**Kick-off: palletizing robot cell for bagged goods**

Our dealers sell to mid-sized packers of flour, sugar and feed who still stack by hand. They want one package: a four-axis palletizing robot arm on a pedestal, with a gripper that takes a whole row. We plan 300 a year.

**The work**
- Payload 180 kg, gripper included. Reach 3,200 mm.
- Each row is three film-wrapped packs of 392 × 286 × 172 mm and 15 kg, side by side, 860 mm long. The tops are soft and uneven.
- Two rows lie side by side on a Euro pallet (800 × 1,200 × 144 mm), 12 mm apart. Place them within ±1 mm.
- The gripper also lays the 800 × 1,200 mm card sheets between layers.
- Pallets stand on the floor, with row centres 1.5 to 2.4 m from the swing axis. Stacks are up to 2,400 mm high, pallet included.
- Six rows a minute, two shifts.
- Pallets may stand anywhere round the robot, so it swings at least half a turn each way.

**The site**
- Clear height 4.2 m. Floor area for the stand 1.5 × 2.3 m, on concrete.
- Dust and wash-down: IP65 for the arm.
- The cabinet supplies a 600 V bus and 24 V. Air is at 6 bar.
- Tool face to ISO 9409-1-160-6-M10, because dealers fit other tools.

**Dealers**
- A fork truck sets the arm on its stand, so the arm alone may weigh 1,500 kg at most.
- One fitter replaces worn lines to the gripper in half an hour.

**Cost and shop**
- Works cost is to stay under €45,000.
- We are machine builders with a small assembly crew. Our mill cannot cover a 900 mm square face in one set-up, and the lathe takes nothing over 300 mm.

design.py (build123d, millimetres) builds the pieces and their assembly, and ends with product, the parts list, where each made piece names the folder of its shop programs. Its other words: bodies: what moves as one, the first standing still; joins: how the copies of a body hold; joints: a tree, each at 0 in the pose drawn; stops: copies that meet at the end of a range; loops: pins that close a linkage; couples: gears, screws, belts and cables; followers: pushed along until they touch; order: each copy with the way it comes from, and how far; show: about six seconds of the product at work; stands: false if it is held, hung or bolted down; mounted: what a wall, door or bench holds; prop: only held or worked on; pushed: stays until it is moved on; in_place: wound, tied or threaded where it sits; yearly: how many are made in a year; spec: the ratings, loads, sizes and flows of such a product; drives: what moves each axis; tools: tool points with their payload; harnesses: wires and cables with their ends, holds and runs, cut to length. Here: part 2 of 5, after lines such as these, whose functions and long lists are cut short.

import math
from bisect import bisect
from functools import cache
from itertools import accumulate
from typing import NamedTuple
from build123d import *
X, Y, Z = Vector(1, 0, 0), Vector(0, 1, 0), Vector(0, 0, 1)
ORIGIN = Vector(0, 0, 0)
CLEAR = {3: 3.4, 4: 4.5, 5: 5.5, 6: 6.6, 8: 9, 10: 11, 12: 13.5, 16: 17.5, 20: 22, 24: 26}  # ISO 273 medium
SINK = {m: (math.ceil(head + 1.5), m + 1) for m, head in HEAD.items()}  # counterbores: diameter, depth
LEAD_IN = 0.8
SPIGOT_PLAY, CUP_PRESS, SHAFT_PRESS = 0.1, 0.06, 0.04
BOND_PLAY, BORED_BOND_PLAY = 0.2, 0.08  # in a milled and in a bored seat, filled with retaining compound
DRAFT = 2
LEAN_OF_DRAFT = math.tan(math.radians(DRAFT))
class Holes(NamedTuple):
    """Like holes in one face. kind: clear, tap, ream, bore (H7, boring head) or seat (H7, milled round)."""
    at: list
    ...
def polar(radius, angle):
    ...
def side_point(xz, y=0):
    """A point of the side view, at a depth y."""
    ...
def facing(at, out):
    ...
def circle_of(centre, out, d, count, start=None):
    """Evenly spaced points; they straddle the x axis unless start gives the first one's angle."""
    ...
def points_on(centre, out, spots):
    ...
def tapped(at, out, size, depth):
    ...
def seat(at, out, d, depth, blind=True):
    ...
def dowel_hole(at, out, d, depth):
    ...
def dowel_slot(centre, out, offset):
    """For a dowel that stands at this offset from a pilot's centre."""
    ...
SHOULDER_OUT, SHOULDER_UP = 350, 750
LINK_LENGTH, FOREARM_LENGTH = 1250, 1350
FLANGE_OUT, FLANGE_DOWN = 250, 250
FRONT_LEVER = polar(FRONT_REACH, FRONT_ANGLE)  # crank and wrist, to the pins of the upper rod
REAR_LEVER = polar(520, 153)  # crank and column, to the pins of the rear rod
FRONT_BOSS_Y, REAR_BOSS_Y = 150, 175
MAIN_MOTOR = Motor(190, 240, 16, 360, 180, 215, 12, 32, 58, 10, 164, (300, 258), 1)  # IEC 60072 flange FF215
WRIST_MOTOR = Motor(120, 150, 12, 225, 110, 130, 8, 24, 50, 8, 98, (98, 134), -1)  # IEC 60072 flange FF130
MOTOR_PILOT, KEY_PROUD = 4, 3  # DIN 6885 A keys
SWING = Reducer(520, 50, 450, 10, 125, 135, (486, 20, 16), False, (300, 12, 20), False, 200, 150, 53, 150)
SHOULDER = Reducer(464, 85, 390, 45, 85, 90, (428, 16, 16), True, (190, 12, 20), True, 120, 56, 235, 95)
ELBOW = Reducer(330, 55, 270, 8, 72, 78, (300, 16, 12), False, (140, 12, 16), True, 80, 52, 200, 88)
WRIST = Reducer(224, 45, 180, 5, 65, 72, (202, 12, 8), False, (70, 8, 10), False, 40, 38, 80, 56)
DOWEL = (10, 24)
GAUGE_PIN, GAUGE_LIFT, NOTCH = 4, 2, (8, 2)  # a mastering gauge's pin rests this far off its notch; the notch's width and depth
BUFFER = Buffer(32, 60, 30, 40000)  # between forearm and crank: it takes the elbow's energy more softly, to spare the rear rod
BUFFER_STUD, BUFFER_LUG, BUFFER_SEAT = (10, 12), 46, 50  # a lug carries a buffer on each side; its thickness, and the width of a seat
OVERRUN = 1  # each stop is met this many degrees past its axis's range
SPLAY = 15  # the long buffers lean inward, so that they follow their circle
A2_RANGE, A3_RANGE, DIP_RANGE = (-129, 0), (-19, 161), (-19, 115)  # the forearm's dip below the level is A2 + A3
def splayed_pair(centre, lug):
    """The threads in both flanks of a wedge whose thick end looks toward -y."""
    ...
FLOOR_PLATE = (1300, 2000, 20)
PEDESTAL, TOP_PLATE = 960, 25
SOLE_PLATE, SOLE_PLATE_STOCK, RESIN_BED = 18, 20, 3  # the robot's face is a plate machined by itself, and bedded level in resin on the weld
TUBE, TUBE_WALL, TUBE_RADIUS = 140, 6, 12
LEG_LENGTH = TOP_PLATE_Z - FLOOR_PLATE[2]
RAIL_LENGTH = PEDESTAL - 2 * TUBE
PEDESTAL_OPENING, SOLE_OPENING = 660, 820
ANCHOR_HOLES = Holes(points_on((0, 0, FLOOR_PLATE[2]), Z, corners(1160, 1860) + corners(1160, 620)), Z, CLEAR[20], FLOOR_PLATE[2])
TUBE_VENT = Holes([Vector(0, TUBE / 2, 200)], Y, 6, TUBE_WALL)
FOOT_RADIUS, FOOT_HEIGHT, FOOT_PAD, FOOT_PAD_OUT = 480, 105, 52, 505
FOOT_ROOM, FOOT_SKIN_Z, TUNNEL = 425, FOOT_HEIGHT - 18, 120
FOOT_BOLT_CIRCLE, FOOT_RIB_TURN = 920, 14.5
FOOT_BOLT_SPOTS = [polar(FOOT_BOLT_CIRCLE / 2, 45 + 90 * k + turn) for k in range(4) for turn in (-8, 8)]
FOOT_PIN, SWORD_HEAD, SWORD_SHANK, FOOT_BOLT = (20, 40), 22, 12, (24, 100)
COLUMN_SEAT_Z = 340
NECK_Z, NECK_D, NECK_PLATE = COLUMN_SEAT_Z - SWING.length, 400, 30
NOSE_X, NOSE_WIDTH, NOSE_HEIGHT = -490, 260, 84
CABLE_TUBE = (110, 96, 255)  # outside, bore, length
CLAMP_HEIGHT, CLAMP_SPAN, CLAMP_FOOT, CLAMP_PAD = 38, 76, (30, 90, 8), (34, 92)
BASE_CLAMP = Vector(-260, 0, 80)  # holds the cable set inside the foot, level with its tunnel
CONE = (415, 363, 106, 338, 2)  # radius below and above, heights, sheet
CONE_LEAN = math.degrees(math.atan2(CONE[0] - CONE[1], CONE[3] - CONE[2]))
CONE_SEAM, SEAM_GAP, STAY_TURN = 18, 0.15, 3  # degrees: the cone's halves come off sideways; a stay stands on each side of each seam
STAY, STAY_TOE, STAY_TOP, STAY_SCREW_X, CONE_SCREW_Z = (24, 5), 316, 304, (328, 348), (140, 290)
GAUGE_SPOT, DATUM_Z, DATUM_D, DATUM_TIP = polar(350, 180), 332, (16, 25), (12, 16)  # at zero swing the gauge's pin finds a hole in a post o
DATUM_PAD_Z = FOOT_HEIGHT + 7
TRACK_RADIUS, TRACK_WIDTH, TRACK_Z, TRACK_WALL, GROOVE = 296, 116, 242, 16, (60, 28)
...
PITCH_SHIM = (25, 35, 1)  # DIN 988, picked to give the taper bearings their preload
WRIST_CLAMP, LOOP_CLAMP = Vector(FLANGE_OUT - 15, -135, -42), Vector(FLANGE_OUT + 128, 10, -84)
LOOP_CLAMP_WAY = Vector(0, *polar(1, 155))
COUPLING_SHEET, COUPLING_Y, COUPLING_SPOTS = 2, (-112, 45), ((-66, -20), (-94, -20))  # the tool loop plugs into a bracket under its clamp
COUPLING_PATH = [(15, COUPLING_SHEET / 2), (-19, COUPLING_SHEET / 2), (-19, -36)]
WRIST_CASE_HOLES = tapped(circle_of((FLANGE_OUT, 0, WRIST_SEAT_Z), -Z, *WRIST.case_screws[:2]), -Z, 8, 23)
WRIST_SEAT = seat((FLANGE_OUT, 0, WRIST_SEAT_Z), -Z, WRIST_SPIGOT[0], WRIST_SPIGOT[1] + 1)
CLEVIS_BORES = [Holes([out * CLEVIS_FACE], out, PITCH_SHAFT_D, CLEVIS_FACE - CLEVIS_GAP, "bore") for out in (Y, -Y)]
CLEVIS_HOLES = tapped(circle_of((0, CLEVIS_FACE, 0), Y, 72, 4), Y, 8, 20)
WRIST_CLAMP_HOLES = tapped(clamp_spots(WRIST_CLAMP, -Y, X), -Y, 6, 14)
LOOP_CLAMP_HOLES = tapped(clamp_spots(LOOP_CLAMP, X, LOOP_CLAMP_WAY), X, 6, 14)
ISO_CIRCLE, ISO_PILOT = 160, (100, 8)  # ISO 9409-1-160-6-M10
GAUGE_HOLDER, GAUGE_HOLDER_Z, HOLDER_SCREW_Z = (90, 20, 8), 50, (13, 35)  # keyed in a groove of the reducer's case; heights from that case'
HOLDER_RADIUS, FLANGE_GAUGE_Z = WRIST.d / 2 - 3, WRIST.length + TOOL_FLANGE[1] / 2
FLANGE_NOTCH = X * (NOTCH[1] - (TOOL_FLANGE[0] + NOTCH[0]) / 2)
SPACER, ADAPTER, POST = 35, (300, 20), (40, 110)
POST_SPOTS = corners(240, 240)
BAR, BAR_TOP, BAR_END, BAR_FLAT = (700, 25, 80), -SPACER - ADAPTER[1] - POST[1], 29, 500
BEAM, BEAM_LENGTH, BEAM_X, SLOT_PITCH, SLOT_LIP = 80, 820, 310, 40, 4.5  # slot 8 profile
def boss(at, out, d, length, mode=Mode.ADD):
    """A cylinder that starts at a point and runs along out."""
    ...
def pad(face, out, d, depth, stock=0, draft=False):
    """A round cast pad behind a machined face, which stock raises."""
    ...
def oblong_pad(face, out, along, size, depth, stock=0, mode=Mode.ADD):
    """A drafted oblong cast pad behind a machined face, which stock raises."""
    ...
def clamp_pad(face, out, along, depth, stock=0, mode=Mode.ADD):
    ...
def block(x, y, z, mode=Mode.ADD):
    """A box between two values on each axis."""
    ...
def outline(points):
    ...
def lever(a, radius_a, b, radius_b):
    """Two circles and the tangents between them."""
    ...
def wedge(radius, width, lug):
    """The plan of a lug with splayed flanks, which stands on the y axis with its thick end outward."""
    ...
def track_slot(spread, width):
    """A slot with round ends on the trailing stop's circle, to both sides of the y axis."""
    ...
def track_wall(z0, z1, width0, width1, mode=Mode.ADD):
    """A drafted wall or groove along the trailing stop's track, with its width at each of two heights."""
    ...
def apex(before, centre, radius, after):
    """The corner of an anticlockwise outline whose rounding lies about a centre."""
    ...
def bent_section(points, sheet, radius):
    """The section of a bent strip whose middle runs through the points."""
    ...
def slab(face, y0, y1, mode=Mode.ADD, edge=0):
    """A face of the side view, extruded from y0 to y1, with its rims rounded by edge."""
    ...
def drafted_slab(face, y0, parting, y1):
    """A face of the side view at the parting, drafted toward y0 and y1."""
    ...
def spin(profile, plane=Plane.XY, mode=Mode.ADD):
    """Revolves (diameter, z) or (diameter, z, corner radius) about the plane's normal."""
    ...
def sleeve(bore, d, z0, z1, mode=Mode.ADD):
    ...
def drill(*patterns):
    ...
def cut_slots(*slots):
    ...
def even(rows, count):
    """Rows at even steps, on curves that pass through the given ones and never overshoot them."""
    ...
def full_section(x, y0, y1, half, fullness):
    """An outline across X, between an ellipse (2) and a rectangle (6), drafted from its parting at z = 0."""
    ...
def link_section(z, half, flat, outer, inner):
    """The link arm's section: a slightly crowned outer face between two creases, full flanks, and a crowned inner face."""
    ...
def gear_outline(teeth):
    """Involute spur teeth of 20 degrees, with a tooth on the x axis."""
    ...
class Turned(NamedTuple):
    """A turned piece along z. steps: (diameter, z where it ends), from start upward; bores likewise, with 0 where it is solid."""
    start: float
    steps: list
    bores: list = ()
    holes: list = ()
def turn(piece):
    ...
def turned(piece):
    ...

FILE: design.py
# ================================================================ castings: the outer body with its stock, the rooms that cores form, and the finished piece
def base_body(stock=0):
    grown = LEAN_OF_DRAFT * stock
    with BuildPart() as body:
        spin([(0, -stock), (2 * (FOOT_RADIUS + grown), -stock), (2 * FOOT_RADIUS - 3, 40, 10), (868, 72, 15), (858, FOOT_HEIGHT, 8), (500, FOOT_HEIGHT, 25),
              (NECK_D + 12, NECK_Z - 30, 20), (NECK_D + 10 - 2 * grown, NECK_Z + stock), (0, NECK_Z + stock)])
        with BuildSketch(Plane.XY.offset(-stock)):
            with PolarLocations(FOOT_PAD_OUT - 55, 4, 45):
                RectangleRounded(110 + 2 * grown, 220 + 2 * grown, 35 + grown)
        extrude(amount=FOOT_PAD + 2 + stock, taper=DRAFT)
        for spot in FOOT_BOLT_SPOTS:  # room for the bolt heads
            spin([(0, 0), (66, 0), (76, FOOT_HEIGHT), (0, FOOT_HEIGHT)], Plane((*spot, FOOT_PAD + 2)), Mode.SUBTRACT)
        for angle in (45 + 90 * k + turn for k in range(4) for turn in (-FOOT_RIB_TURN, FOOT_RIB_TURN)):  # a rib beside each bolt
            with BuildPart(mode=Mode.PRIVATE) as rib:
                oblong_pad((FOOT_RADIUS - 30, 0, FOOT_HEIGHT), Z, X, (70, 17), FOOT_HEIGHT - 30)
                slab(outline([(400, 30), (FOOT_RADIUS - 3, 30), (FOOT_RADIUS - 8, FOOT_PAD + 12, 15), (428, FOOT_HEIGHT - 4), (400, FOOT_HEIGHT - 4)]), -20, 20, Mode.INTERSECT)
            add(Rot(0, 0, angle) * rib.part)
        with BuildSketch(Plane.XY.offset(-stock)):
            with Locations((NOSE_X + 42, 0)):
                RectangleRounded(96, NOSE_WIDTH + 2 * grown, 5)
        extrude(amount=NOSE_HEIGHT + stock, taper=DRAFT)
        root, cored = FOOT_HEIGHT - 5, GROOVE[0] - 2 * stock
        track_wall(root, TRACK_Z + stock, TRACK_WIDTH + 2 * LEAN_OF_DRAFT * (TRACK_Z - root), TRACK_WIDTH - 2 * grown)
        track_wall(TRACK_Z - GROOVE[1] + stock, TRACK_Z + stock, cored - stock / 2, cored, Mode.SUBTRACT)
        pad(BASE_DATUM_HOLE.at[0], Z, DATUM_D[1] + 15, 12, stock, draft=True)
        if not stock:
            block((NOSE_X - 20, NOSE_X), (-NOSE_WIDTH, NOSE_WIDTH), (0, NOSE_HEIGHT), Mode.SUBTRACT)
    return body.part


def base_room():
    skin = FOOT_SKIN_Z
    with BuildPart() as room:
        spin([(0, -40), (2 * FOOT_ROOM + 2, -40), (2 * FOOT_ROOM, 30, 15), (812, 58, 15), (806, skin, 8), (470, skin, 30), (NECK_D - 36, NECK_Z - NECK_PLATE, 8),
              (CABLE_TUBE[1], NECK_Z - NECK_PLATE, 5), (CABLE_TUBE[1] - 4, NECK_Z + 40), (0, NECK_Z + 40)])
        ceiling = TRACK_Z - GROOVE[1] - TRACK_WALL  # the track's wall is hollow, and ribbed across
        track_wall(skin - 5, ceiling, TRACK_WIDTH - 2 * TRACK_WALL + 10, TRACK_WIDTH - 2 * TRACK_WALL + 2)
        with BuildSketch(Plane.XY.offset(ceiling)):
            with PolarLocations(TRACK_RADIUS, 4, 45, 120):
                SlotOverall(TRACK_WIDTH + 20, 20)
        extrude(amount=skin - 20 - ceiling, taper=DRAFT / 2, mode=Mode.SUBTRACT)
        clamp_pad(BASE_CLAMP, -Z, X, 30, mode=Mode.SUBTRACT)
        with BuildSketch(Plane.XY.offset(skin + 40)):  # ribs
            with PolarLocations(335, 4, 45):
                SlotOverall(240, 28)
        extrude(amount=-90, taper=DRAFT, mode=Mode.SUBTRACT)
        with BuildSketch(Plane.YZ.offset(NOSE_X - 50)):  # cable tunnel
            with Locations((0, 13)):
                RectangleRounded(TUNNEL, 106, 15)
        extrude(amount=160)
        oblong_pad((NOSE_X + 85, 0, 60), Z, X, (100, NOSE_WIDTH - 50), 100)
    return room.part


def make_base():
    with BuildPart() as base:
        add(base_body())
        add(base_room(), mode=Mode.SUBTRACT)
        drill(FOOT_BOLTS, FOOT_PIN_HOLE, BASE_CARRIER_HOLES, *BASE_SEATS, BASE_DRAIN, BASE_STAY_HOLES, BASE_BOX_HOLES)
        drill(BASE_DATUM_HOLE, BASE_TRACK_HOLES, BASE_CLAMP_HOLES, *BASE_EARTH_HOLES)
        cut_slots(FOOT_PIN_SLOT, BASE_DOWEL_SLOT)
    return base.part


def cheek_outline():
    front, rear = (Vector(*A2) + Vector(*polar(CHEEK_RADIUS, angle)) for angle in (-45, 172))
    with BuildSketch(mode=Mode.PRIVATE) as cheek:
        with BuildLine():
            crown = ThreePointArc(front, (SHOULDER_OUT, SHOULDER_UP + CHEEK_RADIUS), rear)
            throat = PolarLine(front, 150, 225)
            neck = JernArc(throat @ 1, throat % 1, 190, 38)
            back = PolarLine(rear, (rear.Y - (neck @ 1).Y) / math.sin(math.radians(82)), direction=crown % 1)
            Line(back @ 1, neck @ 1)
        make_face()
    return cheek.face()


def swing_dog(mode=Mode.ADD):
    """It hangs from a rib between the reducer's seat and the deck's skirt."""
    for low, width in ((DOG_Z, DOG[0]), (RIM_Z[0] + 5, DOG[0] + 34)):
        extrude(Plane.XY.offset(low) * wedge(-DOG_RADIUS, width, DOG[1]), RIM_Z[1] + 30 - low, mode=mode)


def column_body(stock=0):
    near, far = LUG_FACES
    with BuildPart() as body:
        with BuildPart() as cheek:
            slab(cheek_outline(), CHEEK_Y[0] + 3, CHEEK_Y[1] - 3)
            fillet([e for e in cheek.edges() if e.bounding_box().size.Y < 1e-3 and e.bounding_box().size.Z > 1], 10)
            split(bisect_by=Plane.XY.offset(CHEEK_TOP), keep=Keep.BOTTOM)
        spin([(0, COLUMN_SEAT_Z - stock), (SWING.d + 8, COLUMN_SEAT_Z - stock), (SWING.d + 9, RIM_Z[0]), (2 * RIM_RADIUS, RIM_Z[0]), (2 * RIM_RADIUS - 2, RIM_Z[1], 3),
              (2 * DECK_RADIUS + 40, RIM_Z[1], 4), (2 * DECK_RADIUS, DECK_Z, 12), (0, DECK_Z)])
        tail = [(-545, 452, 5), (-520, 410, 30), (-300, 350), (85, 350), (-10, DECK_Z - 2, 60), (-270, DECK_Z - 2, 30), (-335, 389, 40)]
        slab(outline(tail), near + 8, far - 8)  # it blends into the deck, which takes the balancer's pull
        for y0, y1, toe in ((near + 3, near + LUG_WALL, -50), (far - LUG_WALL, far - 3, -285)):  # its two walls rise to the balancer's pivot
            *foot, front = [(toe + 15, 348)] + [(toe, 504, 25), (-270, 504, 60)] * (toe > -270)
            slab(outline([(-524, 406, 40), (-300, 348), *foot, *apex(front, BALANCER_PIVOT, LUG_RADIUS, (-548, 455, 30))]), y0, y1)
        for y, out in ((near, -Y), (far, Y)):
            pad(side_point(BALANCER_PIVOT, y), out, PIN_FLANGE[0] + 10, 10, stock)
        slab(outline([(-464, 430, 15), (-250, 348), (-35, 348), (-50, 508, 25), (-464, 508, 10)]), -near - LUG_WALL, -near - 6)  # the far pocket's wall and its web
        extrude(Plane.YZ.offset(-100) * outline([(250, DECK_Z - 10), (300, 350), (-near - 10, 350), (-near - 10, 495), (-near - LUG_WALL, 495)]), 30)
        for at, out in FORK_PADS:
            oblong_pad(at, out, X, FORK_PAD_SIZE, 10, stock)
        swing_dog()
        pad(side_point(A2, CHEEK_Y[0]), -Y, SHOULDER.d + 4, 12, stock)
        oblong_pad(SHOULDER_STOP, -Y, STOP_WAY, (STOP_BLOCK[0] + 6, STOP_BLOCK[1] + 12), 46, stock)
        pad(side_point(A2, CHEEK_Y[1]), Y, BRACKET_D, 12, stock)
        oblong_pad(SWING_MOTOR, Z, X, (MAIN_MOTOR.side + 6, MAIN_MOTOR.side + 6), 10, stock)
        for clamp in COLUMN_CLAMPS:
            clamp_pad(*clamp)
    return body.part


def column_gear_room():
    low = DOG_Z - 20
    with BuildPart() as room:
        spin([(SWING.d + 16, low), (2 * DECK_RADIUS + 24, low), (2 * DECK_RADIUS - 30, GEAR_ROOM[1], 10), (SWING.d + 22, GEAR_ROOM[1], 10)])
        extrude(Plane.XY.offset(low) * outline([(-286, -140, 10), (-286, -320, 25), (-30, -320, 10), (-30, -280), (-150, -250), (-250, -140)]), DECK_Z - 32 - low)  # under the tail
        swing_dog(Mode.SUBTRACT)
        for x, y in (((0, RIM_RADIUS), (CHEEK_Y[0] + 3, CHEEK_Y[0] + 37)), ((0, RIM_RADIUS), (CHEEK_Y[1] - 35, CHEEK_Y[1] - 3)), ((-95, -65), (-RIM_RADIUS, 0))):
            block(x, y, (RIM_Z[1], DECK_Z), Mode.SUBTRACT)  # ribs under cheek and tail
        spin([(0, low), (GEAR_ROOM[0] + 4, low), (GEAR_ROOM[0], GEAR_ROOM[1], 4), (CABLE_TUBE[0] + 8, GEAR_ROOM[1]), (CABLE_TUBE[0] + 4, DECK_Z + 40), (0, DECK_Z + 40)])
        spin([(0, -40), (94, -40), (88, 35), (0, 35)], Plane(SWING_MOTOR))
    return room.part


def column_cheek_room():
    near, far = CHEEK_Y
    with BuildPart() as room:
        slab(outline([(92, DECK_Z + 2, 20), (306, DECK_Z + 2, 12), (318, 378, 9), (342, 378, 9), (360, 450, 60), (430, 530), (330, 700), (126, 700)]), near + 37, far - 35, edge=6)  # the neck is a closed box
        boss(side_point(A2), Y, 2 * CHEEK_RADIUS - 2, far + 30, Mode.SUBTRACT)
        for at in CHEEK_STOP_HOLES[0].at:  # metal round the stop's threads
            boss(at, Y, 48, 52, Mode.SUBTRACT)
        floor, groove = near + SHOULDER.spigot + 32, 2 * CHEEK_RADIUS - 36
        spin([(0, near - 20), (SHOULDER.body_d - 8, near - 20), (SHOULDER.body_d - 10, near + 49), (groove, near + 49, 8), (groove, far - 21, 8), (BRACKET_D - 6, far - 21, 6),
              (BRACKET_D - 10, floor, 6), (CHEEK_OPENING - 8, floor), (CHEEK_OPENING - 8, far + 20), (0, far + 20)], facing(side_point(A2), Y))
        boss((140, far - 40, DECK_Z + 58), Y, 40, 60)  # a second print for its core
        boss((DECK_CLAMP.X, near - 20, DECK_CLAMP.Z + CLAMP_HEIGHT), Y, 66, far - near + 40)
    return room.part


def make_column():
    with BuildPart() as column:
        add(column_body())
        add([column_gear_room(), column_cheek_room()], mode=Mode.SUBTRACT)
        for way in (-1, 1):
            block((-RIM_RADIUS, RIM_RADIUS), (way * RIM_FLAT, way * (RIM_RADIUS + 1)), (COLUMN_SEAT_Z, DECK_Z), Mode.SUBTRACT)
        drill(COLUMN_CASE_HOLES, *COLUMN_UNDER_SEATS, COLUMN_MOTOR_SEAT, COLUMN_MOTOR_HOLES, *COLUMN_CLAMP_HOLES, COLUMN_GAUGE_HOLE, COLUMN_OIL_HOLE)
        drill(CHEEK_CASE_HOLES, CHEEK_SEAT, *CHEEK_STOP_HOLES, CHEEK_BRACKET_SEAT, CHEEK_BRACKET_HOLES, CHEEK_DOWEL, *LUG_BORES, *LUG_HOLES, *COLUMN_FORK_HOLES, *DOG_THREADS)
    return column.part


def rod_bracket_casting(stock=0):
    """Carries the shoulder motor on the cheek's far side, and the fixed pin of the rear rod."""
    low, middle = CHEEK_Y[1], CHEEK_Y[1] + BRACKET_PLATE / 2
    bore = MAIN_MOTOR.pilot_d - 8
    with BuildPart() as casting:
        drafted_slab(lever((0, 0), BRACKET_D / 2 - 5, REAR_LEVER, ROD_BOSS_RADIUS), low + 1, middle, BRACKET_TOP - 1)
        rib = lever(Vector(*REAR_LEVER).normalized() * (CHEEK_RADIUS + 24), 14, REAR_LEVER, 14)
        extrude(Plane.XZ.offset(-middle) * rib, middle - REAR_BOSS_Y + REAR_BOSS - 6, taper=DRAFT)
        boss(ORIGIN, Y, CHEEK_OPENING, 2 * low, Mode.SUBTRACT)
        spigot = CHEEK_OPENING - SPIGOT_PLAY + 2 * stock
        spin([(bore + 2, low - 8 - stock), (spigot - 2 * LEAD_IN, low - 8 - stock), *([] if stock else [(spigot, low - 8 + LEAD_IN)]), (spigot, low - stock), (BRACKET_D - 1, low - stock),
              (BRACKET_D, middle), (BRACKET_D - 1, BRACKET_TOP + stock), (bore + 2, BRACKET_TOP + stock), (bore, middle)], facing(ORIGIN, Y))
        d = REAR_POST + 1
        spin([(0, REAR_BOSS_Y - REAR_BOSS), (d - 10, REAR_BOSS_Y - REAR_BOSS, 6), (d, middle), (d - 1, REAR_BOSS_Y + stock), (0, REAR_BOSS_Y + stock)], facing(side_point(REAR_LEVER), Y))
    return casting.part


def make_rod_bracket():
    with BuildPart() as bracket:
        add(rod_bracket_casting())
        drill(*BRACKET_HOLES)
    return bracket.part


def anvil(angle, hand, face, points):
    """What stops a buffer that stands square to this angle at the end of its range; the points are (along the face, behind it)."""
    return outline([(u, hand * (face + v), *corner) for u, v, *corner in points]).rotate(Axis.Z, angle + hand * OVERRUN)


def shoulder_noses(mode=Mode.ADD):
    for limit, hand in zip(A2_RANGE, (-1, 1)):
        slab(anvil(STOP_ANGLE + 90 + limit + hand * SPLAY, hand, NOSE_FACE, NOSE), FOOT_FLOOR_Y + 4, FOOT_FACE_Y - 2, mode)


def link_arm_body(stock=0):
    with BuildPart() as body:
        add(Solid.make_loft([link_section(*row) for row in even(LINK_ROWS, 40)]))
        spin([(0, FOOT_FLOOR_Y - 8), (FOOT_HUB_D, FOOT_FLOOR_Y + 3, 4), (FOOT_HUB_D, FOOT_FACE_Y + stock), (0, FOOT_FACE_Y + stock)], facing(ORIGIN, Y))
        pad((0, HEAD_FACE_Y, LINK_LENGTH), Y, HEAD_HUB_D, 35, stock)
        shoulder_noses()
        lug = [(BUFFER_LUG / 2, BUFFER_SEAT / 2, 4), (BUFFER_LUG / 2, -38, 20), (48, -85)]
        extrude(Plane(ELBOW_LUG) * outline(lug + [(-u, *rest) for u, *rest in lug[::-1]]), BUFFER_SEAT / 2, both=True)
        slab(lever(BALANCER_LEVER, EAR_RADIUS, (-85, 110), 75), EAR_FACE_Y + 3, EAR_FACE_Y + EAR_BORE.depth + 7, edge=6)  # the balancer's ear
        pad(EAR_BORE.at[0], -Y, PIN_FLANGE[0] - 4, 10, stock)
        for z in LINK_PADS:
            clamp_pad((0, LINK_PAD_Y, z), -Y, Z, 24, stock)
        for z in LINK_BOSSES:
            spin([(0, -16), (36, -16), (30, 8, 3), (0, 9)], facing((0, LINK_PAD_Y, z), -Y))
        for at in LINK_LUGS:  # two cast lugs under the head
            oblong_pad(at, X, Y, (44, 24), 90)
    return body.part


def link_arm_room():
    rows = []
    for z, half, flat, outer, inner in LINK_ROWS[3:13]:
        ahead = LINK_ROOM_AHEAD.get(z, 0)
        floor = FOOT_FLOOR_Y - 1 if z < 900 else HEAD_FLOOR_Y + (30 if z < 1000 else -2)
        rows.append((z, half - LINK_WALL - ahead - 10 * (z > 1100), flat - 4 - ahead, outer + LINK_WALL + 1, min(inner - LINK_WALL, floor), ahead))
    slot = outline([(-300, 170), (-182, 85, 30), (-162, -10, 30), (-75, -215), (-300, -215)])
    with BuildPart() as room:
        add(Solid.make_loft([Pos(ahead, 0, 0) * link_section(*row) for *row, ahead in even(rows, 28)]))
        for (centre, radius), floor in ((FOOT_ARCH, FOOT_FLOOR_Y), (HEAD_SCOOP, HEAD_FLOOR_Y)):
            spin([(0, 0), (2 * radius - 10, 0, FLOOR_BLEND), (2 * radius + 6, floor + 380), (0, floor + 380)], facing(side_point(centre, floor), -Y))
        spin([(0, 0), (300, 0, FLOOR_BLEND), (302, 40), (0, 40)], facing(Y * (FOOT_FLOOR_Y - 2), -Y))
        slab(slot, BALANCER_Y - EYE_SLOT / 2, BALANCER_Y + EYE_SLOT / 2)
        slab(outline(EAR_RELIEF), EAR_FACE_Y + EAR_BORE.depth, FOOT_FLOOR_Y - 6)
        slab(outline([(-150, 6, 8), (-70, 60, 8), (-70, 150, 8), (-135, 135, 8), (-162, 70, 8)]), EAR_FACE_Y + 24, BALANCER_Y + 25)
        spin([(326, FOOT_FACE_Y + 30), (330, FOOT_FACE_Y - 24, 8), (FOOT_HUB_D - 30, FOOT_FACE_Y - 24, 8), (FOOT_HUB_D - 26, FOOT_FACE_Y + 30)], facing(ORIGIN, Y))
        shoulder_noses(Mode.SUBTRACT)
        boss(EAR_BORE.at[0] - Y * 30, Y, BALANCER_PIN - 6, EAR_BORE.depth + 40)
        for at in (FOOT_CLAMP, HEAD_CLAMP):
            clamp_pad(at, -Y, Z, 12, mode=Mode.SUBTRACT)
    return room.part

def make_link_arm():
    with BuildPart() as arm:
        add(link_arm_body())
        add(link_arm_room(), mode=Mode.SUBTRACT)
        drill(*LINK_FOOT_HOLES, *LINK_HEAD_HOLES, *LINK_PAD_HOLES, *LINK_FLOOR_HOLES, EAR_BORE, EAR_HOLES, *LINK_BUFFER_HOLES, *LINK_GAUGE_HOLES, LINK_EARTH_HOLE, LINK_SPARE_HOLES)
        cut_slots(*LINK_DOWEL_SLOTS)
    return arm.part


def forearm_body(stock=0):
    journal = JOURNAL_D + 2 * stock
    with BuildPart() as body:
        add(Solid.make_loft([Plane.XZ * full_section(*row) for row in even(FOREARM_ROWS, 44)]))
        pad((0, FOREARM_FACE_Y, 0), -Y, ELBOW.d + 4, 50, stock, draft=True)
        spin([(0, 20), (CRANK_BEARING[0] + 24, 20), (CRANK_BEARING[0] + 19, JOURNAL_Y + stock), (journal + stock, JOURNAL_Y + stock),
              *([] if stock else [(journal, CRANK_Y[1] - LEAD_IN)]), (journal - 2 * LEAD_IN, CRANK_Y[1] + stock), (0, CRANK_Y[1] + stock)], facing(ORIGIN, Y))
        d, half = PITCH_BOSS
        spin([(0, -half - stock), (d - 5, -half - stock), (d, 0), (d - 5, half + stock), (0, half + stock)], facing((FOREARM_LENGTH, 0, 0), Y))
        oblong_pad((ARCH_CLAMPS[0] + ARCH_CLAMPS[1]) / 2, -Y, X, (CLAMP_FOOT[0] + 4, 2 * CLAMP_FOOT[1] + 4), -FOREARM_FACE_Y, stock)
        for at in BEAM_CLAMPS:
            clamp_pad(at, -Y, BEAM_CLAMP_WAY, 50, stock)
        for at, along in zip(ANVILS, ANVIL_WAYS):
            oblong_pad(at, -Y, along, ANVIL, -ANVIL_Y)
        rear = (ANVILS[0] - Y * ANVIL_Y).normalized()
        for out in (-Y, Y):  # a saddle carries the rear anvil
            oblong_pad(rear * SADDLE_RADIUS + out * SADDLE[2], out, rear, SADDLE[:2], SADDLE[2])
        oblong_pad(LEVEL_STOP, Y, LEVEL_WAY.cross(Y), LEVEL_LUG, LEVEL_STOP.Y)
    return body.part


def forearm_room():
    start, end = FOREARM_ROOM_X
    rows = [(x, low + FOREARM_WALL + 1, high - FOREARM_WALL, half - FOREARM_WALL, fullness) for x, low, high, half, fullness in even(FOREARM_ROWS, 44) if start < x < end - 25]
    rows.append((end, *rows[-1][1:]))
    with BuildPart() as room:
        add(Solid.make_loft([Plane.XZ * full_section(*row) for row in rows]))
        for spot in CORE_WINDOWS:
            spin([(0, WINDOW_BEAD_Y[0]), *zip(WINDOW_BEAD, WINDOW_BEAD_Y), (0, WINDOW_BEAD_Y[1])], facing(side_point(spot), Y), Mode.SUBTRACT)
        spin([(0, -110), (FOREARM_BORE - 3, -110), (FOREARM_BORE + 2, -21), (340, -20, 10), (340, 36, 10), (276, 38, 8), (274, 72, 10), (FOREARM_BORE + 1, 90, 10), (FOREARM_BORE - 3, 190), (0, 190)], facing(ORIGIN, Y))
        slab(outline([(-60, -150), (10, -196, 60), (150, -160), (260, -70), (260, 130), (150, 176), (40, 176)]), -16, 28)
        boss((FOREARM_LENGTH, -110, 0), Y, PITCH_PASSAGE, 220)
        spin([(0, -100), (CABLE_WINDOW[1] - 2, -100), (CABLE_WINDOW[1] + 4, 0), (CABLE_WINDOW[1] - 2, 100), (0, 100)], facing(side_point(CABLE_WINDOW[0]), Y))
        for spot in CORE_WINDOWS:
            spin([(0, 0), (CORE_WINDOW_D - 2, 0), (CORE_WINDOW_D - 8, 100), (0, 100)], facing(side_point(spot), Y))
        oblong_pad(ANVILS[1] - X * 10, -Y, X, (ANVIL[0] + 12, ANVIL[1] - 8), -2 * ANVIL_Y, mode=Mode.SUBTRACT)  # the stops are rooted in both walls
        oblong_pad(LEVEL_STOP, Y, LEVEL_WAY.cross(Y), LEVEL_LUG, 2 * LEVEL_STOP.Y, mode=Mode.SUBTRACT)
        for at in BEAM_CLAMP_HOLES.at:  # metal round the threads
            spin([(0, -26), (22, -26, 5), (26, 0), (0, 0)], facing(at, -Y), Mode.SUBTRACT)
    return room.part


CORE_WINDOW_HOLES = Holes([side_point(spot, 64) for spot in CORE_WINDOWS], Y, CORE_WINDOW_D, 30, sink=(50, 8))


def make_forearm():
    with BuildPart() as forearm:
        add(forearm_body())
        add(forearm_room(), mode=Mode.SUBTRACT)
        drill(*FOREARM_NEAR_HOLES, BEAM_CLAMP_HOLES, JOURNAL_HOLES, *PITCH_SEATS, CORE_WINDOW_HOLES, *LEVEL_THREADS, *PITCH_GREASE_HOLES)
    return forearm.part


def pin_post(pin, floor, blend, stock=0):
    """The drafted post that a rod's pin stands on, blended into its floor."""
    height = pin.Y - floor
    root = PIN_POST + 2 * LEAN_OF_DRAFT * height
    spin([(0, -height), (root + 2 * blend + 1, -height), (root, -height, blend), (PIN_POST - 2 * LEAN_OF_DRAFT * stock, stock), (0, stock)], facing(pin, Y))


def crank_casting(stock=0):
    low, high = CRANK_Y
    middle, lip, bore = JOURNAL_Y + 4, CRANK_BEARING[1] - 16, CRANK_BEARING[1] - 9
    with BuildPart() as casting:
        for tip in (FRONT_LEVER, REAR_LEVER):
            drafted_slab(lever((0, 0), 105, tip, ROD_BOSS_RADIUS - 1), low + 3, middle, high - 10)
        for limit, hand in zip(DIP_RANGE, (1, -1)):
            drafted_slab(anvil(LEVEL_ANGLE - limit, hand, BUFFER_LUG / 2 + BUFFER.length + 1, LEVEL_ANVIL), low + 3, middle, high - 10)
        d, rim, along = 2 * ROD_BOSS_RADIUS + 4, low + ROD_BOSS - 4, Vector(*FRONT_LEVER).normalized()
        spin([(0, low), (d - 1, low, 4), (d, middle), (d - 4, rim), (0, rim)], facing(side_point(FRONT_LEVER), Y))
        pin_post(FRONT_PIN, rim, 3, stock)
        pocket = lever(along * (CRANK_HUB_D / 2 + 72), 50, Vector(*FRONT_LEVER) - along * 94, 40)
        extrude(Plane.XZ.offset(10 - high) * pocket, 32, taper=3 * DRAFT, mode=Mode.SUBTRACT)
        pad(REAR_PIN, Y, REAR_POST, REAR_PIN.Y - middle, stock, draft=True)
        boss(ORIGIN, Y, CRANK_BEARING[1] + 10, 2 * high, Mode.SUBTRACT)
        spin([(lip + 1, low), (CRANK_HUB_D - 1, low, 3), (CRANK_HUB_D, middle), (CRANK_HUB_D - 3, high + stock), (bore + 3, high + stock), (bore, middle), (lip, middle)], facing(ORIGIN, Y))
    return casting.part


def make_crank():
    with BuildPart() as crank:
        add(crank_casting())
        drill(CRANK_SEAT, CRANK_RING_HOLES, CRANK_LEVER_HOLE, *rod_pin_holes(FRONT_PIN), *rod_pin_holes(REAR_PIN))
    return crank.part


UPRIGHT = Plane(ORIGIN, x_dir=Z, z_dir=Y)
LEVER_Y = (FRONT_BOSS_Y - ROD_BOSS, FRONT_BOSS_Y - 3)
LEVER_RELIEF = 22  # a groove round the pin's post thins the lever's head
LEVER_TOP = 335  # a flat that the casting stands on while its seat is bored


def wrist_body(stock=0):
    (x0, z0), (x1, z1) = BOWL_RIM
    with BuildPart() as body:
        add(Solid.make_loft([UPRIGHT * full_section(*row) for row in even(BOWL_ROWS, 10)]))
        slab(outline([(x0, z0), (x1, z1), (x1, 200), (x0, 200)]), -200, 200, Mode.SUBTRACT)
        pad((FLANGE_OUT, 0, WRIST_SEAT_Z), -Z, WRIST.d + 14, 30, stock)
        for way in (-1, 1):
            slab(lever((0, 0), CLEVIS_RADIUS, (135, 0), 62), *sorted((way * CLEVIS_GAP, way * CLEVIS_EAR)), edge=5)
            pad((0, way * CLEVIS_FACE, 0), Y * way, 92, 20, stock)
        slab(outline([(170, -40, 40), (300, -40, 40), *apex((392, 130, 250), FRONT_LEVER, ROD_BOSS_RADIUS + 2, (215, 243, 250)), (40, 50, 25)]), *LEVER_Y, edge=6)
        spin([(0, -LEVER_RELIEF), (80, -LEVER_RELIEF, 4), (82, 0), (0, 0)], facing(side_point(FRONT_LEVER, LEVER_Y[1]), Y), Mode.SUBTRACT)
        pin_post(FRONT_PIN, LEVER_Y[1] - LEVER_RELIEF, 6, stock)
        extrude(Plane.XZ.offset(-LEVER_Y[1]) * outline([(172, -12, 20), (298, -12, 20), (366, 112, 12), (120, 112, 12), (68, 52, 12)]), 46, taper=DRAFT, mode=Mode.SUBTRACT)
        block((0, x1), (0, FRONT_BOSS_Y), (LEVER_TOP, LEVER_TOP + 10), Mode.SUBTRACT)
        clamp_pad(WRIST_CLAMP, -Y, X, 26, stock)
        clamp_pad(LOOP_CLAMP, X, LOOP_CLAMP_WAY, 32)
    return body.part


def wrist_room():
    with BuildPart() as room:
        add(Solid.make_loft([UPRIGHT * full_section(*row) for row in even(BOWL_ROOM_ROWS, 10)]))
        block((0, 500), (LEVER_Y[0] + 2, 200), (-26, 200), Mode.SUBTRACT)
        boss(Y * -(CLEVIS_FACE + 30), Y, PITCH_SHAFT_D - 8, 2 * CLEVIS_FACE + 60)
        boss((FLANGE_OUT, 0, WRIST_SEAT_Z - 50), Z, WRIST_SPIGOT[0] - 7, 100)
        with BuildSketch(Plane.YZ.offset(FLANGE_OUT + 40)):  # the window for the motor's plugs
            with Locations((-86, -18)):
                RectangleRounded(112, 96, 25)
        extrude(amount=190)
        slab(outline([(-70, -110), (68, -110), (68, 5, 40), (165, 125), (-70, 125)]), -CLEVIS_GAP + 1, CLEVIS_GAP - 1)
        for pocket in ([(128, 125, 8), (335, 292, 10), (268, 125, 12)], [(292, 125, 10), (338, 240, 12), (400, 232, 12), (364, 125, 12)]):
            slab(outline(pocket), LEVER_Y[0] - 10, LEVER_Y[1] - 16)
    return room.part


def make_wrist_housing():
    with BuildPart() as housing:
        add(wrist_body())
        add(wrist_room(), mode=Mode.SUBTRACT)
        drill(WRIST_CASE_HOLES, WRIST_SEAT, *CLEVIS_BORES, CLEVIS_HOLES, WRIST_CLAMP_HOLES, LOOP_CLAMP_HOLES, *rod_pin_holes(FRONT_PIN))
    return housing.part


# ================================================================ pedestal
def make_floor_plate():
    with BuildPart() as plate:
        with BuildSketch():
            RectangleRounded(*FLOOR_PLATE[:2], 20)
        extrude(amount=FLOOR_PLATE[2])
        drill(ANCHOR_HOLES)
    return plate.part


def box_tube(width, height, wall, length, *holes):
    with BuildPart() as tube:
        with BuildSketch():
            RectangleRounded(width, height, TUBE_RADIUS)
            RectangleRounded(width - 2 * wall, height - 2 * wall, TUBE_RADIUS - wall, mode=Mode.SUBTRACT)
        extrude(amount=length)
        if holes:
            drill(*holes)
    return tube.part


def make_pedestal_leg():
    return box_tube(TUBE, TUBE, TUBE_WALL, LEG_LENGTH, TUBE_VENT)


def make_pedestal_rail():
    return box_tube(TUBE, TUBE, TUBE_WALL, RAIL_LENGTH, TUBE_VENT)


def top_plate_outline(opening=PEDESTAL_OPENING):
    with BuildSketch(mode=Mode.PRIVATE) as plate:
        RectangleRounded(PEDESTAL, PEDESTAL, TUBE_RADIUS)
        Circle(opening / 2, mode=Mode.SUBTRACT)
    return plate.face()


def make_top_plate():
    with BuildPart() as plate:
        extrude(top_plate_outline(), TOP_PLATE)
        drill(TOP_PLATE_BOLTS, TOP_PLATE_EARTH)
    return plate.part


def sole_plate_outline():
    with BuildSketch(mode=Mode.PRIVATE) as plate:
        add(top_plate_outline(SOLE_OPENING))
        with Locations(*FOOT_BOLT_SPOTS):
            Circle(CLEAR[FOOT_BOLT[0]] / 2, mode=Mode.SUBTRACT)
    return plate.face()


def make_sole_plate():
    with BuildPart() as plate:
        extrude(sole_plate_outline(), SOLE_PLATE)
        drill(*SOLE_PLATE_PINS)
    return plate.part


def resin_bed():
    with BuildPart() as bed:
        extrude(sole_plate_outline(), RESIN_BED)
    return bed.part


# ================================================================ base fittings
CONE_OUT = side_point(polar(1, CONE_LEAN))


def on_cone(z, off):
    """A point of the side view that stands off the middle of the cone's sheet."""
    return Vector(CONE[0] - (z - CONE[2]) * math.tan(math.radians(CONE_LEAN)), 0, z) + CONE_OUT * off


CONE_HOLES = [Holes([on_cone(z, CONE[4] / 2).rotate(Axis.Z, turn) for z in CONE_SCREW_Z], CONE_OUT.rotate(Axis.Z, turn), 7.5, CONE[4] + 1) for turn in (STAY_TURN, 180 - STAY_TURN)]
STAY_FACE = -CONE[4] / 2 - 0.2  # its edges touch the cone
STAY_TIP, STAY_Z = on_cone(STAY_TOP, STAY_FACE - STAY[1] / 2), FOOT_HEIGHT + STAY[1] / 2
STAY_PATH = [(STAY_TOE, STAY_Z), (STAY_TIP.X + (STAY_TIP.Z - STAY_Z) * math.tan(math.radians(CONE_LEAN)), STAY_Z), (STAY_TIP.X, STAY_TIP.Z)]
STAY_SCREWS = Holes([Vector(x, 0, FOOT_HEIGHT + STAY[1]) for x in STAY_SCREW_X], Z, CLEAR[6], STAY[1])
STAY_THREADS = Holes([on_cone(z, STAY_FACE) for z in CONE_SCREW_Z], CONE_OUT, 6, STAY[1], "tap")


def make_base_cone():
    below, above, low, high, sheet = CONE
    with BuildPart() as half:
        revolve((Plane.XZ * bent_section([(below, low), (above, high)], sheet, 0)).rotate(Axis.Z, SEAM_GAP), Axis.Z, 180 - 2 * SEAM_GAP)
        drill(*CONE_HOLES)
    return half.part


def make_cone_stay():
    width, sheet = STAY
    with BuildPart() as stay:
        slab(bent_section(STAY_PATH, sheet, sheet), -width / 2, width / 2)
        drill(STAY_SCREWS, STAY_THREADS)
    return stay.part


DATUM_HEIGHT = DATUM_Z - DATUM_PAD_Z
DATUM_POST = Turned(-24, [(DATUM_D[0] + SHAFT_PRESS, 0), (DATUM_D[1], DATUM_HEIGHT - DATUM_TIP[1]), (DATUM_TIP[0], DATUM_HEIGHT)],
                    holes=[Holes([Z * DATUM_HEIGHT], Z, GAUGE_PIN + 0.05, 5, blind=True)])


def make_datum_post():
    return turned(DATUM_POST)


def slider_foot():
    return track_slot(SLIDER_SPREAD, GROOVE[0] - SLIDER_PLAY)


def make_stop_slider():
    with BuildPart() as slider:
        extrude(slider_foot(), GROOVE[1] - SLIDER_PLAY)
        extrude(wedge(TRACK_RADIUS, *SLIDER_HEAD[:2]), SLIDER_HEAD[2])
    return slider.part


COVER_SCREWS = Holes(points_on(Z * TRACK_COVER, Z, TRACK_SCREW_SPOTS), Z, CLEAR[12], TRACK_COVER)


def make_track_cover():
    with BuildPart() as cover:
        with BuildSketch():
            add(track_slot(TRACK_SPREAD, TRACK_WIDTH + 12))
            add(track_slot(TRACK_SPREAD - 3, COVER_SLOT), mode=Mode.SUBTRACT)
        extrude(amount=TRACK_COVER)
        drill(COVER_SCREWS)
    return cover.part


BOX_PLAN = [(x, way * (BOX_WIDTH - BOX_SHEET) / 2) for x, way in ((-BOX_DEPTH[0], -1), (-BOX_SHEET / 2, -1), (-BOX_SHEET / 2, 1), (-BOX_DEPTH[0], 1))]
BOX_SIDE = [(0, BOX_Z[0]), (-BOX_DEPTH[0], BOX_Z[0], SHELL_SHEET), (-BOX_DEPTH[1], BOX_Z[1], SHELL_SHEET), (0, BOX_Z[1])]
SHELL_BENDS = [(-depth - SHELL_SHEET / 2 * math.tan(math.radians(45 - up * BOX_LEAN / 2)), z + up * SHELL_SHEET / 2) for depth, z, up in zip(BOX_DEPTH, BOX_Z, (-1, 1))]
SHELL_PATH = [(-1, SHELL_BENDS[0][1]), *SHELL_BENDS, (-1, SHELL_BENDS[1][1])]
BOX_FRONT = Plane((-sum(BOX_DEPTH) / 2, 0, sum(BOX_Z) / 2), x_dir=-Y, z_dir=side_point(polar(1, 180 - BOX_LEAN))).offset(SHELL_SHEET)
BOX_SCREWS = Holes(points_on((-BOX_SHEET, 0, 0), X, BOX_SCREW_SPOTS), -X, CLEAR[6], BOX_SHEET)
BOX_ENTRY_HOLE = Holes([Vector(-BOX_SHEET, 0, BOX_ENTRY[1])], -X, BOX_ENTRY[0] + 0.5, BOX_SHEET)
BOX_STANDOFFS = Holes(points_on((-BOX_SHEET, 0, BOARD_Z), X, BOARD_HOLES), -X, 4.2, BOX_SHEET)
BOX_INLET_HOLES = Holes(points_on(POWER_INLET, Y, POWER_INLET_SCREWS), Y, CLINCH_HOLE[4], BOX_SHEET)
BOX_EARTH_HOLE = Holes([Vector(-60, BOX_WIDTH / 2, 170)], Y, CLEAR[5], BOX_SHEET)
BOX_HOLES = [BOX_SCREWS, BOX_ENTRY_HOLE, BOX_STANDOFFS, BOX_INLET_HOLES, BOX_EARTH_HOLE, *(Holes([at], -Y, d + 0.5, BOX_SHEET) for at, d in ROUND_INLETS.values())]
SHELL_HOLES = Holes([BOX_FRONT.from_local_coords(spot) for spot in LID_SCREW_SPOTS], BOX_FRONT.z_dir, CLINCH_HOLE[5], SHELL_SHEET)
SHELF_EARTH_HOLE = Holes([Vector(-112, 20, 0)], -Z, CLEAR[5], SHELL_SHEET)
LID_HOLES = Holes(points_on(Z * BOX_SHEET, Z, LID_SCREW_SPOTS), Z, 6, BOX_SHEET)
LID_EARTH_HOLE = Holes([Vector(50, -68, 0)], -Z, CLEAR[5], BOX_SHEET)


def make_connector_box():
    with BuildPart() as box:
        extrude(Plane.XY.offset(BOX_Z[0]) * bent_section(BOX_PLAN, BOX_SHEET, BOX_SHEET), BOX_Z[1] - BOX_Z[0])
        slab(outline(BOX_SIDE), -BOX_WIDTH, BOX_WIDTH, Mode.INTERSECT)
        with BuildSketch(facing(POWER_INLET, Y)):
            RectangleRounded(*POWER_INLET_CUTOUT, 2)
        extrude(amount=-BOX_SHEET, mode=Mode.SUBTRACT)
        drill(*BOX_HOLES)
    return box.part


def make_box_shell():
    with BuildPart() as shell:
        slab(bent_section(SHELL_PATH, SHELL_SHEET, SHELL_SHEET), -BOX_WIDTH / 2, BOX_WIDTH / 2)
        with BuildSketch(BOX_FRONT):
            RectangleRounded(*LID_WINDOW, LID_CORNER)
        extrude(amount=-SHELL_SHEET, mode=Mode.SUBTRACT)
        drill(SHELL_HOLES)
    return shell.part


def make_box_shelf():
    with BuildPart() as shelf:
        with BuildSketch():
            with Locations((-BOX_SHEET - SHELF_DEPTH / 2, 0)):
                RectangleRounded(SHELF_DEPTH, BOX_WIDTH - 2 * BOX_SHEET - 0.4, BOX_SHEET + 1)
            with Locations((SHELF_OPENING_X, 0)):
                RectangleRounded(*SHELF_OPENING, mode=Mode.SUBTRACT)
        extrude(amount=SHELL_SHEET)
        drill(SHELF_EARTH_HOLE)
    return shelf.part


def make_box_lid():
    with BuildPart() as lid:
        with BuildSketch():
            RectangleRounded(*LID, LID_CORNER)
        extrude(amount=BOX_SHEET)
        drill(LID_HOLES, LID_EARTH_HOLE)
    return lid.part


def make_lid_gasket():
    with BuildPart() as gasket:
        with BuildSketch():
            RectangleRounded(*LID, LID_CORNER)
            RectangleRounded(*LID_WINDOW, LID_CORNER, mode=Mode.SUBTRACT)
            with Locations(*LID_SCREW_SPOTS):
                Circle(CLEAR[5] / 2, mode=Mode.SUBTRACT)
        extrude(amount=LID_GASKET)
    return gasket.part


BOARD_SCREWS = Holes(points_on((0, 0, BOARD[2]), Z, BOARD_HOLES), Z, 3.2, BOARD[2])


def resolver_nets(axis):
    return "EXC_P", "EXC_N", f"SIN{axis}_P", f"SIN{axis}_N", f"COS{axis}_P", f"COS{axis}_N", f"TEMP{axis}", "GND", "SCREEN"


def make_resolver_board():
    with BuildPart() as board:
        with BuildSketch():
            Rectangle(*BOARD[:2])
        extrude(amount=BOARD[2])
        drill(BOARD_SCREWS)
    return board.part


# ================================================================ turned pieces
def screw_ring(z, d, count, size, depth, out=Z, **more):
    return Holes(circle_of((0, 0, z), Z, d, count), out, CLEAR[size], depth, **more)


def motor_threads(motor, z, depth, blind):
    return Holes(circle_of((0, 0, z), Z, motor.circle, 4), -Z, motor.screw, depth, "tap", blind)


def balancer_pin(length, bearing_z, *steps):
    """Grease goes from a nipple in the flange to the middle of the bearing."""
    top, (along, across) = Z * PIN_FLANGE[1], GREASE_WAY
    return Turned(-length, [*steps, PIN_FLANGE], holes=[
        screw_ring(top.Z, PIN_CIRCLE, 4, 8, top.Z), Holes([top], Z, along, top.Z - bearing_z + across / 2, blind=True),
        Holes([top], Z, NIPPLE_THREAD[0], 8, "tap", True, fine=NIPPLE_THREAD[1]), Holes([Vector(0, BALANCER_PIN / 2 + 0.1, bearing_z)], Y, across, BALANCER_PIN / 2)])


def rod_pin(spigot):
    end = PIN_COLLAR[1] + ROD_BEARING[2] - 1
    return Turned(-spigot[1], [(spigot[0] - 0.04, 0), PIN_FOOT, PIN_COLLAR, (ROD_BEARING[0], end)], [(CLEAR[12], end)])


GUARD_TUBE = Turned(0, [(CABLE_TUBE[0] - BOND_PLAY, CABLE_TUBE[2])], [CABLE_TUBE[1:]])
ROD_PIN, REAR_ROD_PIN = rod_pin(PIN_SPIGOT), rod_pin(REAR_SPIGOT)
KEEPER = Turned(0, [(40, 6)], [(CLEAR[12], 6)])
EYE_CAP = Turned(ROD_BEARING[2] - EYE_FLOOR - EYE_WIDTH / 2, [(ROD_BEARING[1] - SPIGOT_PLAY, 0), (EYE_D - 2, 12)], [(EYE_PASSAGE, 9), (0, 12)], [screw_ring(12, 78, 4, 5, 12)])
TRUNNION_REACH = LUG_WALL + (LUG_GAP - TRUNNION_WIDTH) / 2 - TRUNNION_PLAY
BALANCER_SEAT = BALANCER_PIN - 0.02  # g6: the pins are pushed into their bearings by hand
TRUNNION_BEARING_Z, EYE_BEARING_Z = -TRUNNION_REACH - TRUNNION_PLAY - BALANCER_BEARING[2] / 2, EAR_FACE_Y - BALANCER_Y
TRUNNION_PIN = balancer_pin(LUG_WALL + 44, TRUNNION_BEARING_Z, (BALANCER_SEAT, -TRUNNION_REACH), (TRUNNION_SHOULDER - 0.05, 0))

EYE_PIN = balancer_pin(EAR_BORE.depth - 3, EYE_BEARING_Z, (BALANCER_SEAT, 0))
EYE_END_PLAY = 0.6
EYE_SPACER_LENGTH = (EYE_SLOT - BALANCER_BEARING[2] - EYE_END_PLAY) / 2  # faced to suit the cast slot: a pair sits in the balancer's eye, and holds the inner ring between the ears
EYE_SPACER = Turned(0, [(TRUNNION_SHOULDER, 2), (BALANCER_BEARING[1] - 0.6, EYE_SPACER_LENGTH)], [(BALANCER_PIN + 0.1, EYE_SPACER_LENGTH)])
PITCH_SHAFT = Turned(-95, [(PITCH_BEARING[0], PITCH_SHOULDER), (PITCH_SHAFT_D - 0.05, CLEVIS_FACE), (90, CLEVIS_FACE + 10)],
                     holes=[screw_ring(CLEVIS_FACE + 10, 72, 4, 8, 10), tapped([Z * -95], -Z, 12, 27)])
PITCH_SLEEVE = Turned(-CLEVIS_FACE, [(PITCH_SHAFT_D - 0.05, -PITCH_SHOULDER)],
                      [(SINK[12][0], SINK[12][1] - CLEVIS_FACE), (CLEAR[12], PITCH_SHAFT.start - PITCH_SHIM[2]), (PITCH_BEARING[0] + 0.06, -PITCH_SHOULDER)])
WRIST_MOTOR_Z, ELBOW_MOTOR_Z = -WRIST_PLATE - WRIST_SPIGOT[1], -ELBOW_PLATE - ELBOW_SPIGOT[1]
WRIST_MOTOR_PLATE = Turned(WRIST_MOTOR_Z, [(WRIST_SPIGOT[0] - SPIGOT_PLAY, -WRIST_PLATE), (WRIST.d, 0)], [(WRIST_MOTOR.pilot_d, -WRIST.spigot - 0.5), (WRIST.body_d, 0)],
                           [screw_ring(0, *WRIST.case_screws, WRIST_PLATE), motor_threads(WRIST_MOTOR, WRIST_MOTOR_Z, 11, True)])
ELBOW_MOTOR_PLATE = Turned(ELBOW_MOTOR_Z, [(ELBOW_SPIGOT[0] - SPIGOT_PLAY, -ELBOW_PLATE), (ELBOW.d, 0)], holes=[
    seat(ORIGIN, Z, ELBOW.body_d, ELBOW.spigot + 0.5), seat(Z * -(ELBOW.spigot + 0.5), Z, MAIN_MOTOR.pilot_d, -ELBOW_MOTOR_Z - ELBOW.spigot - 0.5, False),
    screw_ring(0, *ELBOW.case_screws, ELBOW_PLATE), motor_threads(MAIN_MOTOR, ELBOW_MOTOR_Z, -ELBOW_MOTOR_Z - ELBOW.spigot - 0.5, False)])
ISO_SPOTS, ISO_DOWEL = circle_of(ORIGIN, Z, ISO_CIRCLE, 6, 0), Vector(*polar(ISO_CIRCLE / 2, 30))
FLANGE_SCREWS = screw_ring(ISO_PILOT[1], *WRIST.carrier_screws, TOOL_FLANGE[1] - ISO_PILOT[1], -Z, sink=SINK[10])
FLANGE = Turned(0, [TOOL_FLANGE], [ISO_PILOT, (0, TOOL_FLANGE[1] - 6), (WRIST.pilot_d, TOOL_FLANGE[1])],
                [FLANGE_SCREWS, tapped(ISO_SPOTS, -Z, 10, 18), dowel_hole(ISO_DOWEL, -Z, DOWEL[0], 13)])
FLANGE_DOWEL_SLOT = dowel_slot(Z * TOOL_FLANGE[1], Z, X * WRIST.dowel)
GRIPPER_SPACER = Turned(-SPACER - 6, [(ISO_PILOT[0] - SPIGOT_PLAY, -SPACER), (TOOL_FLANGE[0] - 4, 0), (ISO_PILOT[0] - SPIGOT_PLAY, 6)], [(80, 6)],
                        [Holes(ISO_SPOTS, Z, CLEAR[10], SPACER), dowel_hole(ISO_DOWEL, Z, DOWEL[0], 13)])
FRAME_POST = Turned(0, [POST], [(CLEAR[12], POST[1])])
PINION = Turned(0, [(GEAR_MODULE * (PINION_TEETH + 2), PINION_WIDTH), (PINION_HUB, MAIN_MOTOR.shaft + 1)], [(MAIN_MOTOR.shaft_d, MAIN_MOTOR.shaft + 1)])
CENTRE_GEAR = Turned(0, [(GEAR_MODULE * (GEAR_TEETH + 2), GEAR_WIDTH)], [GEAR_PILOT, (GEAR_BORE, GEAR_WIDTH)], [GEAR_HOLES])
KEYWAY_TO = MAIN_MOTOR.shaft_d / 2 + KEY_PROUD + 0.3  # DIN 6885


def make_guard_tube():
    return turned(GUARD_TUBE)


def make_rod_pin():
    return turned(ROD_PIN)


def make_rear_pin():
    return turned(REAR_ROD_PIN)


def make_keeper():
    return turned(KEEPER)


def make_eye_cap():
    return turned(EYE_CAP)


def make_trunnion_pin():
    return turned(TRUNNION_PIN)


def make_eye_pin():
    return turned(EYE_PIN)


def make_eye_spacer():
    return turned(EYE_SPACER)


def make_pitch_shaft():
    return turned(PITCH_SHAFT)


def make_pitch_sleeve():
    return turned(PITCH_SLEEVE)


def make_wrist_motor_plate():
    return turned(WRIST_MOTOR_PLATE)


def make_elbow_motor_plate():
    return turned(ELBOW_MOTOR_PLATE)


def make_tool_flange():
    with BuildPart() as flange:
        turn(FLANGE)
        cut_slots(FLANGE_DOWEL_SLOT)
        boss(FLANGE_NOTCH + Z * ISO_PILOT[1], Z, NOTCH[0], TOOL_FLANGE[1], Mode.SUBTRACT)
    return flange.part


def make_gripper_spacer():
    return turned(GRIPPER_SPACER)


def make_frame_post():
    return turned(FRAME_POST)


def cut_teeth(teeth, width):
    with BuildSketch(mode=Mode.PRIVATE) as gaps:
        Circle(GEAR_MODULE * teeth)
        add(gear_outline(teeth), mode=Mode.SUBTRACT)
    extrude(gaps.sketch, width, dir=Z, mode=Mode.SUBTRACT)


def make_swing_pinion():
    with BuildPart() as pinion:
        turn(PINION)
        cut_teeth(PINION_TEETH, PINION_WIDTH)
        block((0, KEYWAY_TO), (-MAIN_MOTOR.key / 2, MAIN_MOTOR.key / 2), (0, PINION.steps[-1][1]), Mode.SUBTRACT)
    return pinion.part


def make_centre_gear():
    with BuildPart() as gear:
        turn(CENTRE_GEAR)
        cut_teeth(GEAR_TEETH, GEAR_WIDTH)
    return gear.part


# ================================================================ rods, rings, brackets
def eye_outline():
    neck = ROD_TUBE[0] / 2 + 0.5
    with BuildSketch(mode=Mode.PRIVATE) as eye:
        add(lever((0, 0), EYE_D / 2, (EYE_NECK, 0), neck))
        split(bisect_by=Plane.YZ.offset(EYE_NECK), keep=Keep.BOTTOM)
    return eye.face()


EYE_SPIGOT_D = ROD_TUBE[0] - 2 * ROD_TUBE[1] - 0.3  # leaves the bond line


def make_rod_eye():
    with BuildPart() as eye:
        extrude(eye_outline(), EYE_WIDTH / 2, both=True)
        spin([(0, 0), (EYE_SPIGOT_D, 0), (EYE_SPIGOT_D, EYE_SPIGOT - LEAD_IN), (EYE_SPIGOT_D - 2 * LEAD_IN, EYE_SPIGOT), (0, EYE_SPIGOT)], Plane.YZ.offset(EYE_NECK))
        drill(*EYE_HOLES)
    return eye.part


def rod_tube(centres):
    with BuildPart() as tube:
        sleeve(ROD_TUBE[0] - 2 * ROD_TUBE[1], ROD_TUBE[0], 0, centres - 2 * EYE_NECK)
    return tube.part


def make_rear_rod():
    return rod_tube(LINK_LENGTH)


def make_upper_rod():
    return rod_tube(FOREARM_LENGTH)


def bearing_ring(bore, d, circle):
    with BuildPart() as ring:
        sleeve(bore, d, 0, CRANK_RING)
        drill(screw_ring(CRANK_RING, circle, 8, 6, CRANK_RING))
    return ring.part


def make_journal_ring():
    return bearing_ring(FOREARM_BORE - 2, CRANK_BEARING[0] + 16, JOURNAL_CIRCLE)


def make_crank_ring():
    return bearing_ring(CRANK_BEARING[1] - 16, CRANK_HUB_D - 6, CRANK_CIRCLE)


def make_fork_pocket():
    return box_tube(*FORK_TUBE, FORK_LENGTH)


FORK_HOLES = Holes([Vector(x, FORK_PAD[1], FORK_PLATE[2]) for x in FORK_SCREW_X], Z, CLEAR[16], FORK_PLATE[2])


def make_fork_plate():
    low, high, thick = FORK_PLATE
    with BuildPart() as plate:
        with BuildSketch():
            with Locations((0, (low + high) / 2)):
                RectangleRounded(FORK_LENGTH, high - low, 8)
        extrude(amount=thick)
        drill(FORK_HOLES)
    return plate.part


HOOD_HOLES = Holes([side_point(spot, HOOD_Y - HOOD_SHEET) for spot in HOOD_SPOTS], -Y, CLEAR[6], HOOD_SHEET)


def make_balancer_hood():
    with BuildPart() as hood:
        extrude(Plane.YZ.offset(HOOD_X[0]) * bent_section(HOOD_PATH, HOOD_SHEET, HOOD_SHEET), HOOD_X[1] - HOOD_X[0])
        slab(outline(HOOD_NOSE), HOOD_Y - HOOD_SHEET, HOOD_Y)
        drill(HOOD_HOLES)
    return hood.part


def drilled_bar(size, *holes):
    """A sawn length of flat bar, standing on z = 0."""
    with BuildPart() as bar:
        with BuildSketch():
            Rectangle(*size[:2])
        extrude(amount=size[2])
        drill(*holes)
    return bar.part


STOP_SCREWS = Holes([Vector(x, 0, STOP_BLOCK[2]) for x in STOP_SCREW_X], Z, CLEAR[20], STOP_BLOCK[2], sink=SINK[20])
STOP_THREADS, STOP_DOWEL_HOLE = splayed_pair(Z * (STOP_HEIGHT - BUFFER_SEAT / 2), BUFFER_LUG), dowel_hole(ORIGIN, -Z, STOP_DOWEL[0], 19)


def make_shoulder_stop():
    with BuildPart() as stop:
        add(drilled_bar(STOP_BLOCK, STOP_SCREWS))
        extrude(Pos(0, STOP_RADIUS) * wedge(-STOP_RADIUS, STOP_BLOCK[1], BUFFER_LUG), STOP_HEIGHT)
        drill(*STOP_THREADS, STOP_DOWEL_HOLE)
    return stop.part


COUPLING_HOLES = Holes([Vector(COUPLING_PATH[1][0] - COUPLING_SHEET / 2, *spot) for spot in COUPLING_SPOTS], -X, 16.5, COUPLING_SHEET)


def make_coupling_bracket():
    with BuildPart() as bracket:
        slab(bent_section(COUPLING_PATH, COUPLING_SHEET, COUPLING_SHEET), *COUPLING_Y)
        drill(COUPLING_HOLES, clamp_holes(COUPLING_SHEET))
    return bracket.part


HOLDER_SCREWS = Holes([Vector(x - GAUGE_HOLDER_Z, 0, GAUGE_HOLDER[2]) for x in HOLDER_SCREW_Z], Z, CLEAR[6], GAUGE_HOLDER[2])
HOLDER_THREAD = Holes([Vector(FLANGE_GAUGE_Z - GAUGE_HOLDER_Z, 0, GAUGE_HOLDER[2])], Z, 8, GAUGE_HOLDER[2], "tap")


def make_gauge_holder():
    return drilled_bar(GAUGE_HOLDER, HOLDER_SCREWS, HOLDER_THREAD)


def clamp_holes(height):
    return Holes(clamp_spots((0, 0, height), Z, X), Z, CLEAR[6], height)


def make_short_post():
    return drilled_bar((*CLAMP_FOOT[:2], SHORT_POST), clamp_holes(SHORT_POST))


def make_long_post():
    return drilled_bar((*CLAMP_FOOT[:2], LONG_POST), clamp_holes(LONG_POST))


# ================================================================ gripper
ADAPTER_SCREWS = Holes(ISO_SPOTS, -Z, CLEAR[10], ADAPTER[1])
POST_SCREWS = Holes(points_on(Z * ADAPTER[1], Z, POST_SPOTS), Z, CLEAR[12], ADAPTER[1])
ADAPTER_SEAT = seat(Z * ADAPTER[1], Z, ISO_PILOT[0], ADAPTER[1], False)
ADAPTER_CORNER = 25


def make_adapter_plate():
    with BuildPart() as plate:
        with BuildSketch():
            RectangleRounded(ADAPTER[0], ADAPTER[0], ADAPTER_CORNER)
        extrude(amount=ADAPTER[1])
        drill(ADAPTER_SCREWS, POST_SCREWS, ADAPTER_SEAT)
    return plate.part


BAR_HALF = [(BAR[0] / 2, 0), (BAR[0] / 2, BAR_END), (BAR_FLAT / 2 + 24, BAR_END, 12), (BAR_FLAT / 2, BAR[2], 12)]
BAR_OUTLINE = BAR_HALF + [(-p[0], *p[1:]) for p in BAR_HALF[::-1]]
BAR_SCREWS = Holes([Vector(way * BEAM_X + slot * SLOT_PITCH / 2, 0, BAR_END) for way in (-1, 1) for slot in (-1, 1)], Z, CLEAR[8], BAR_END)
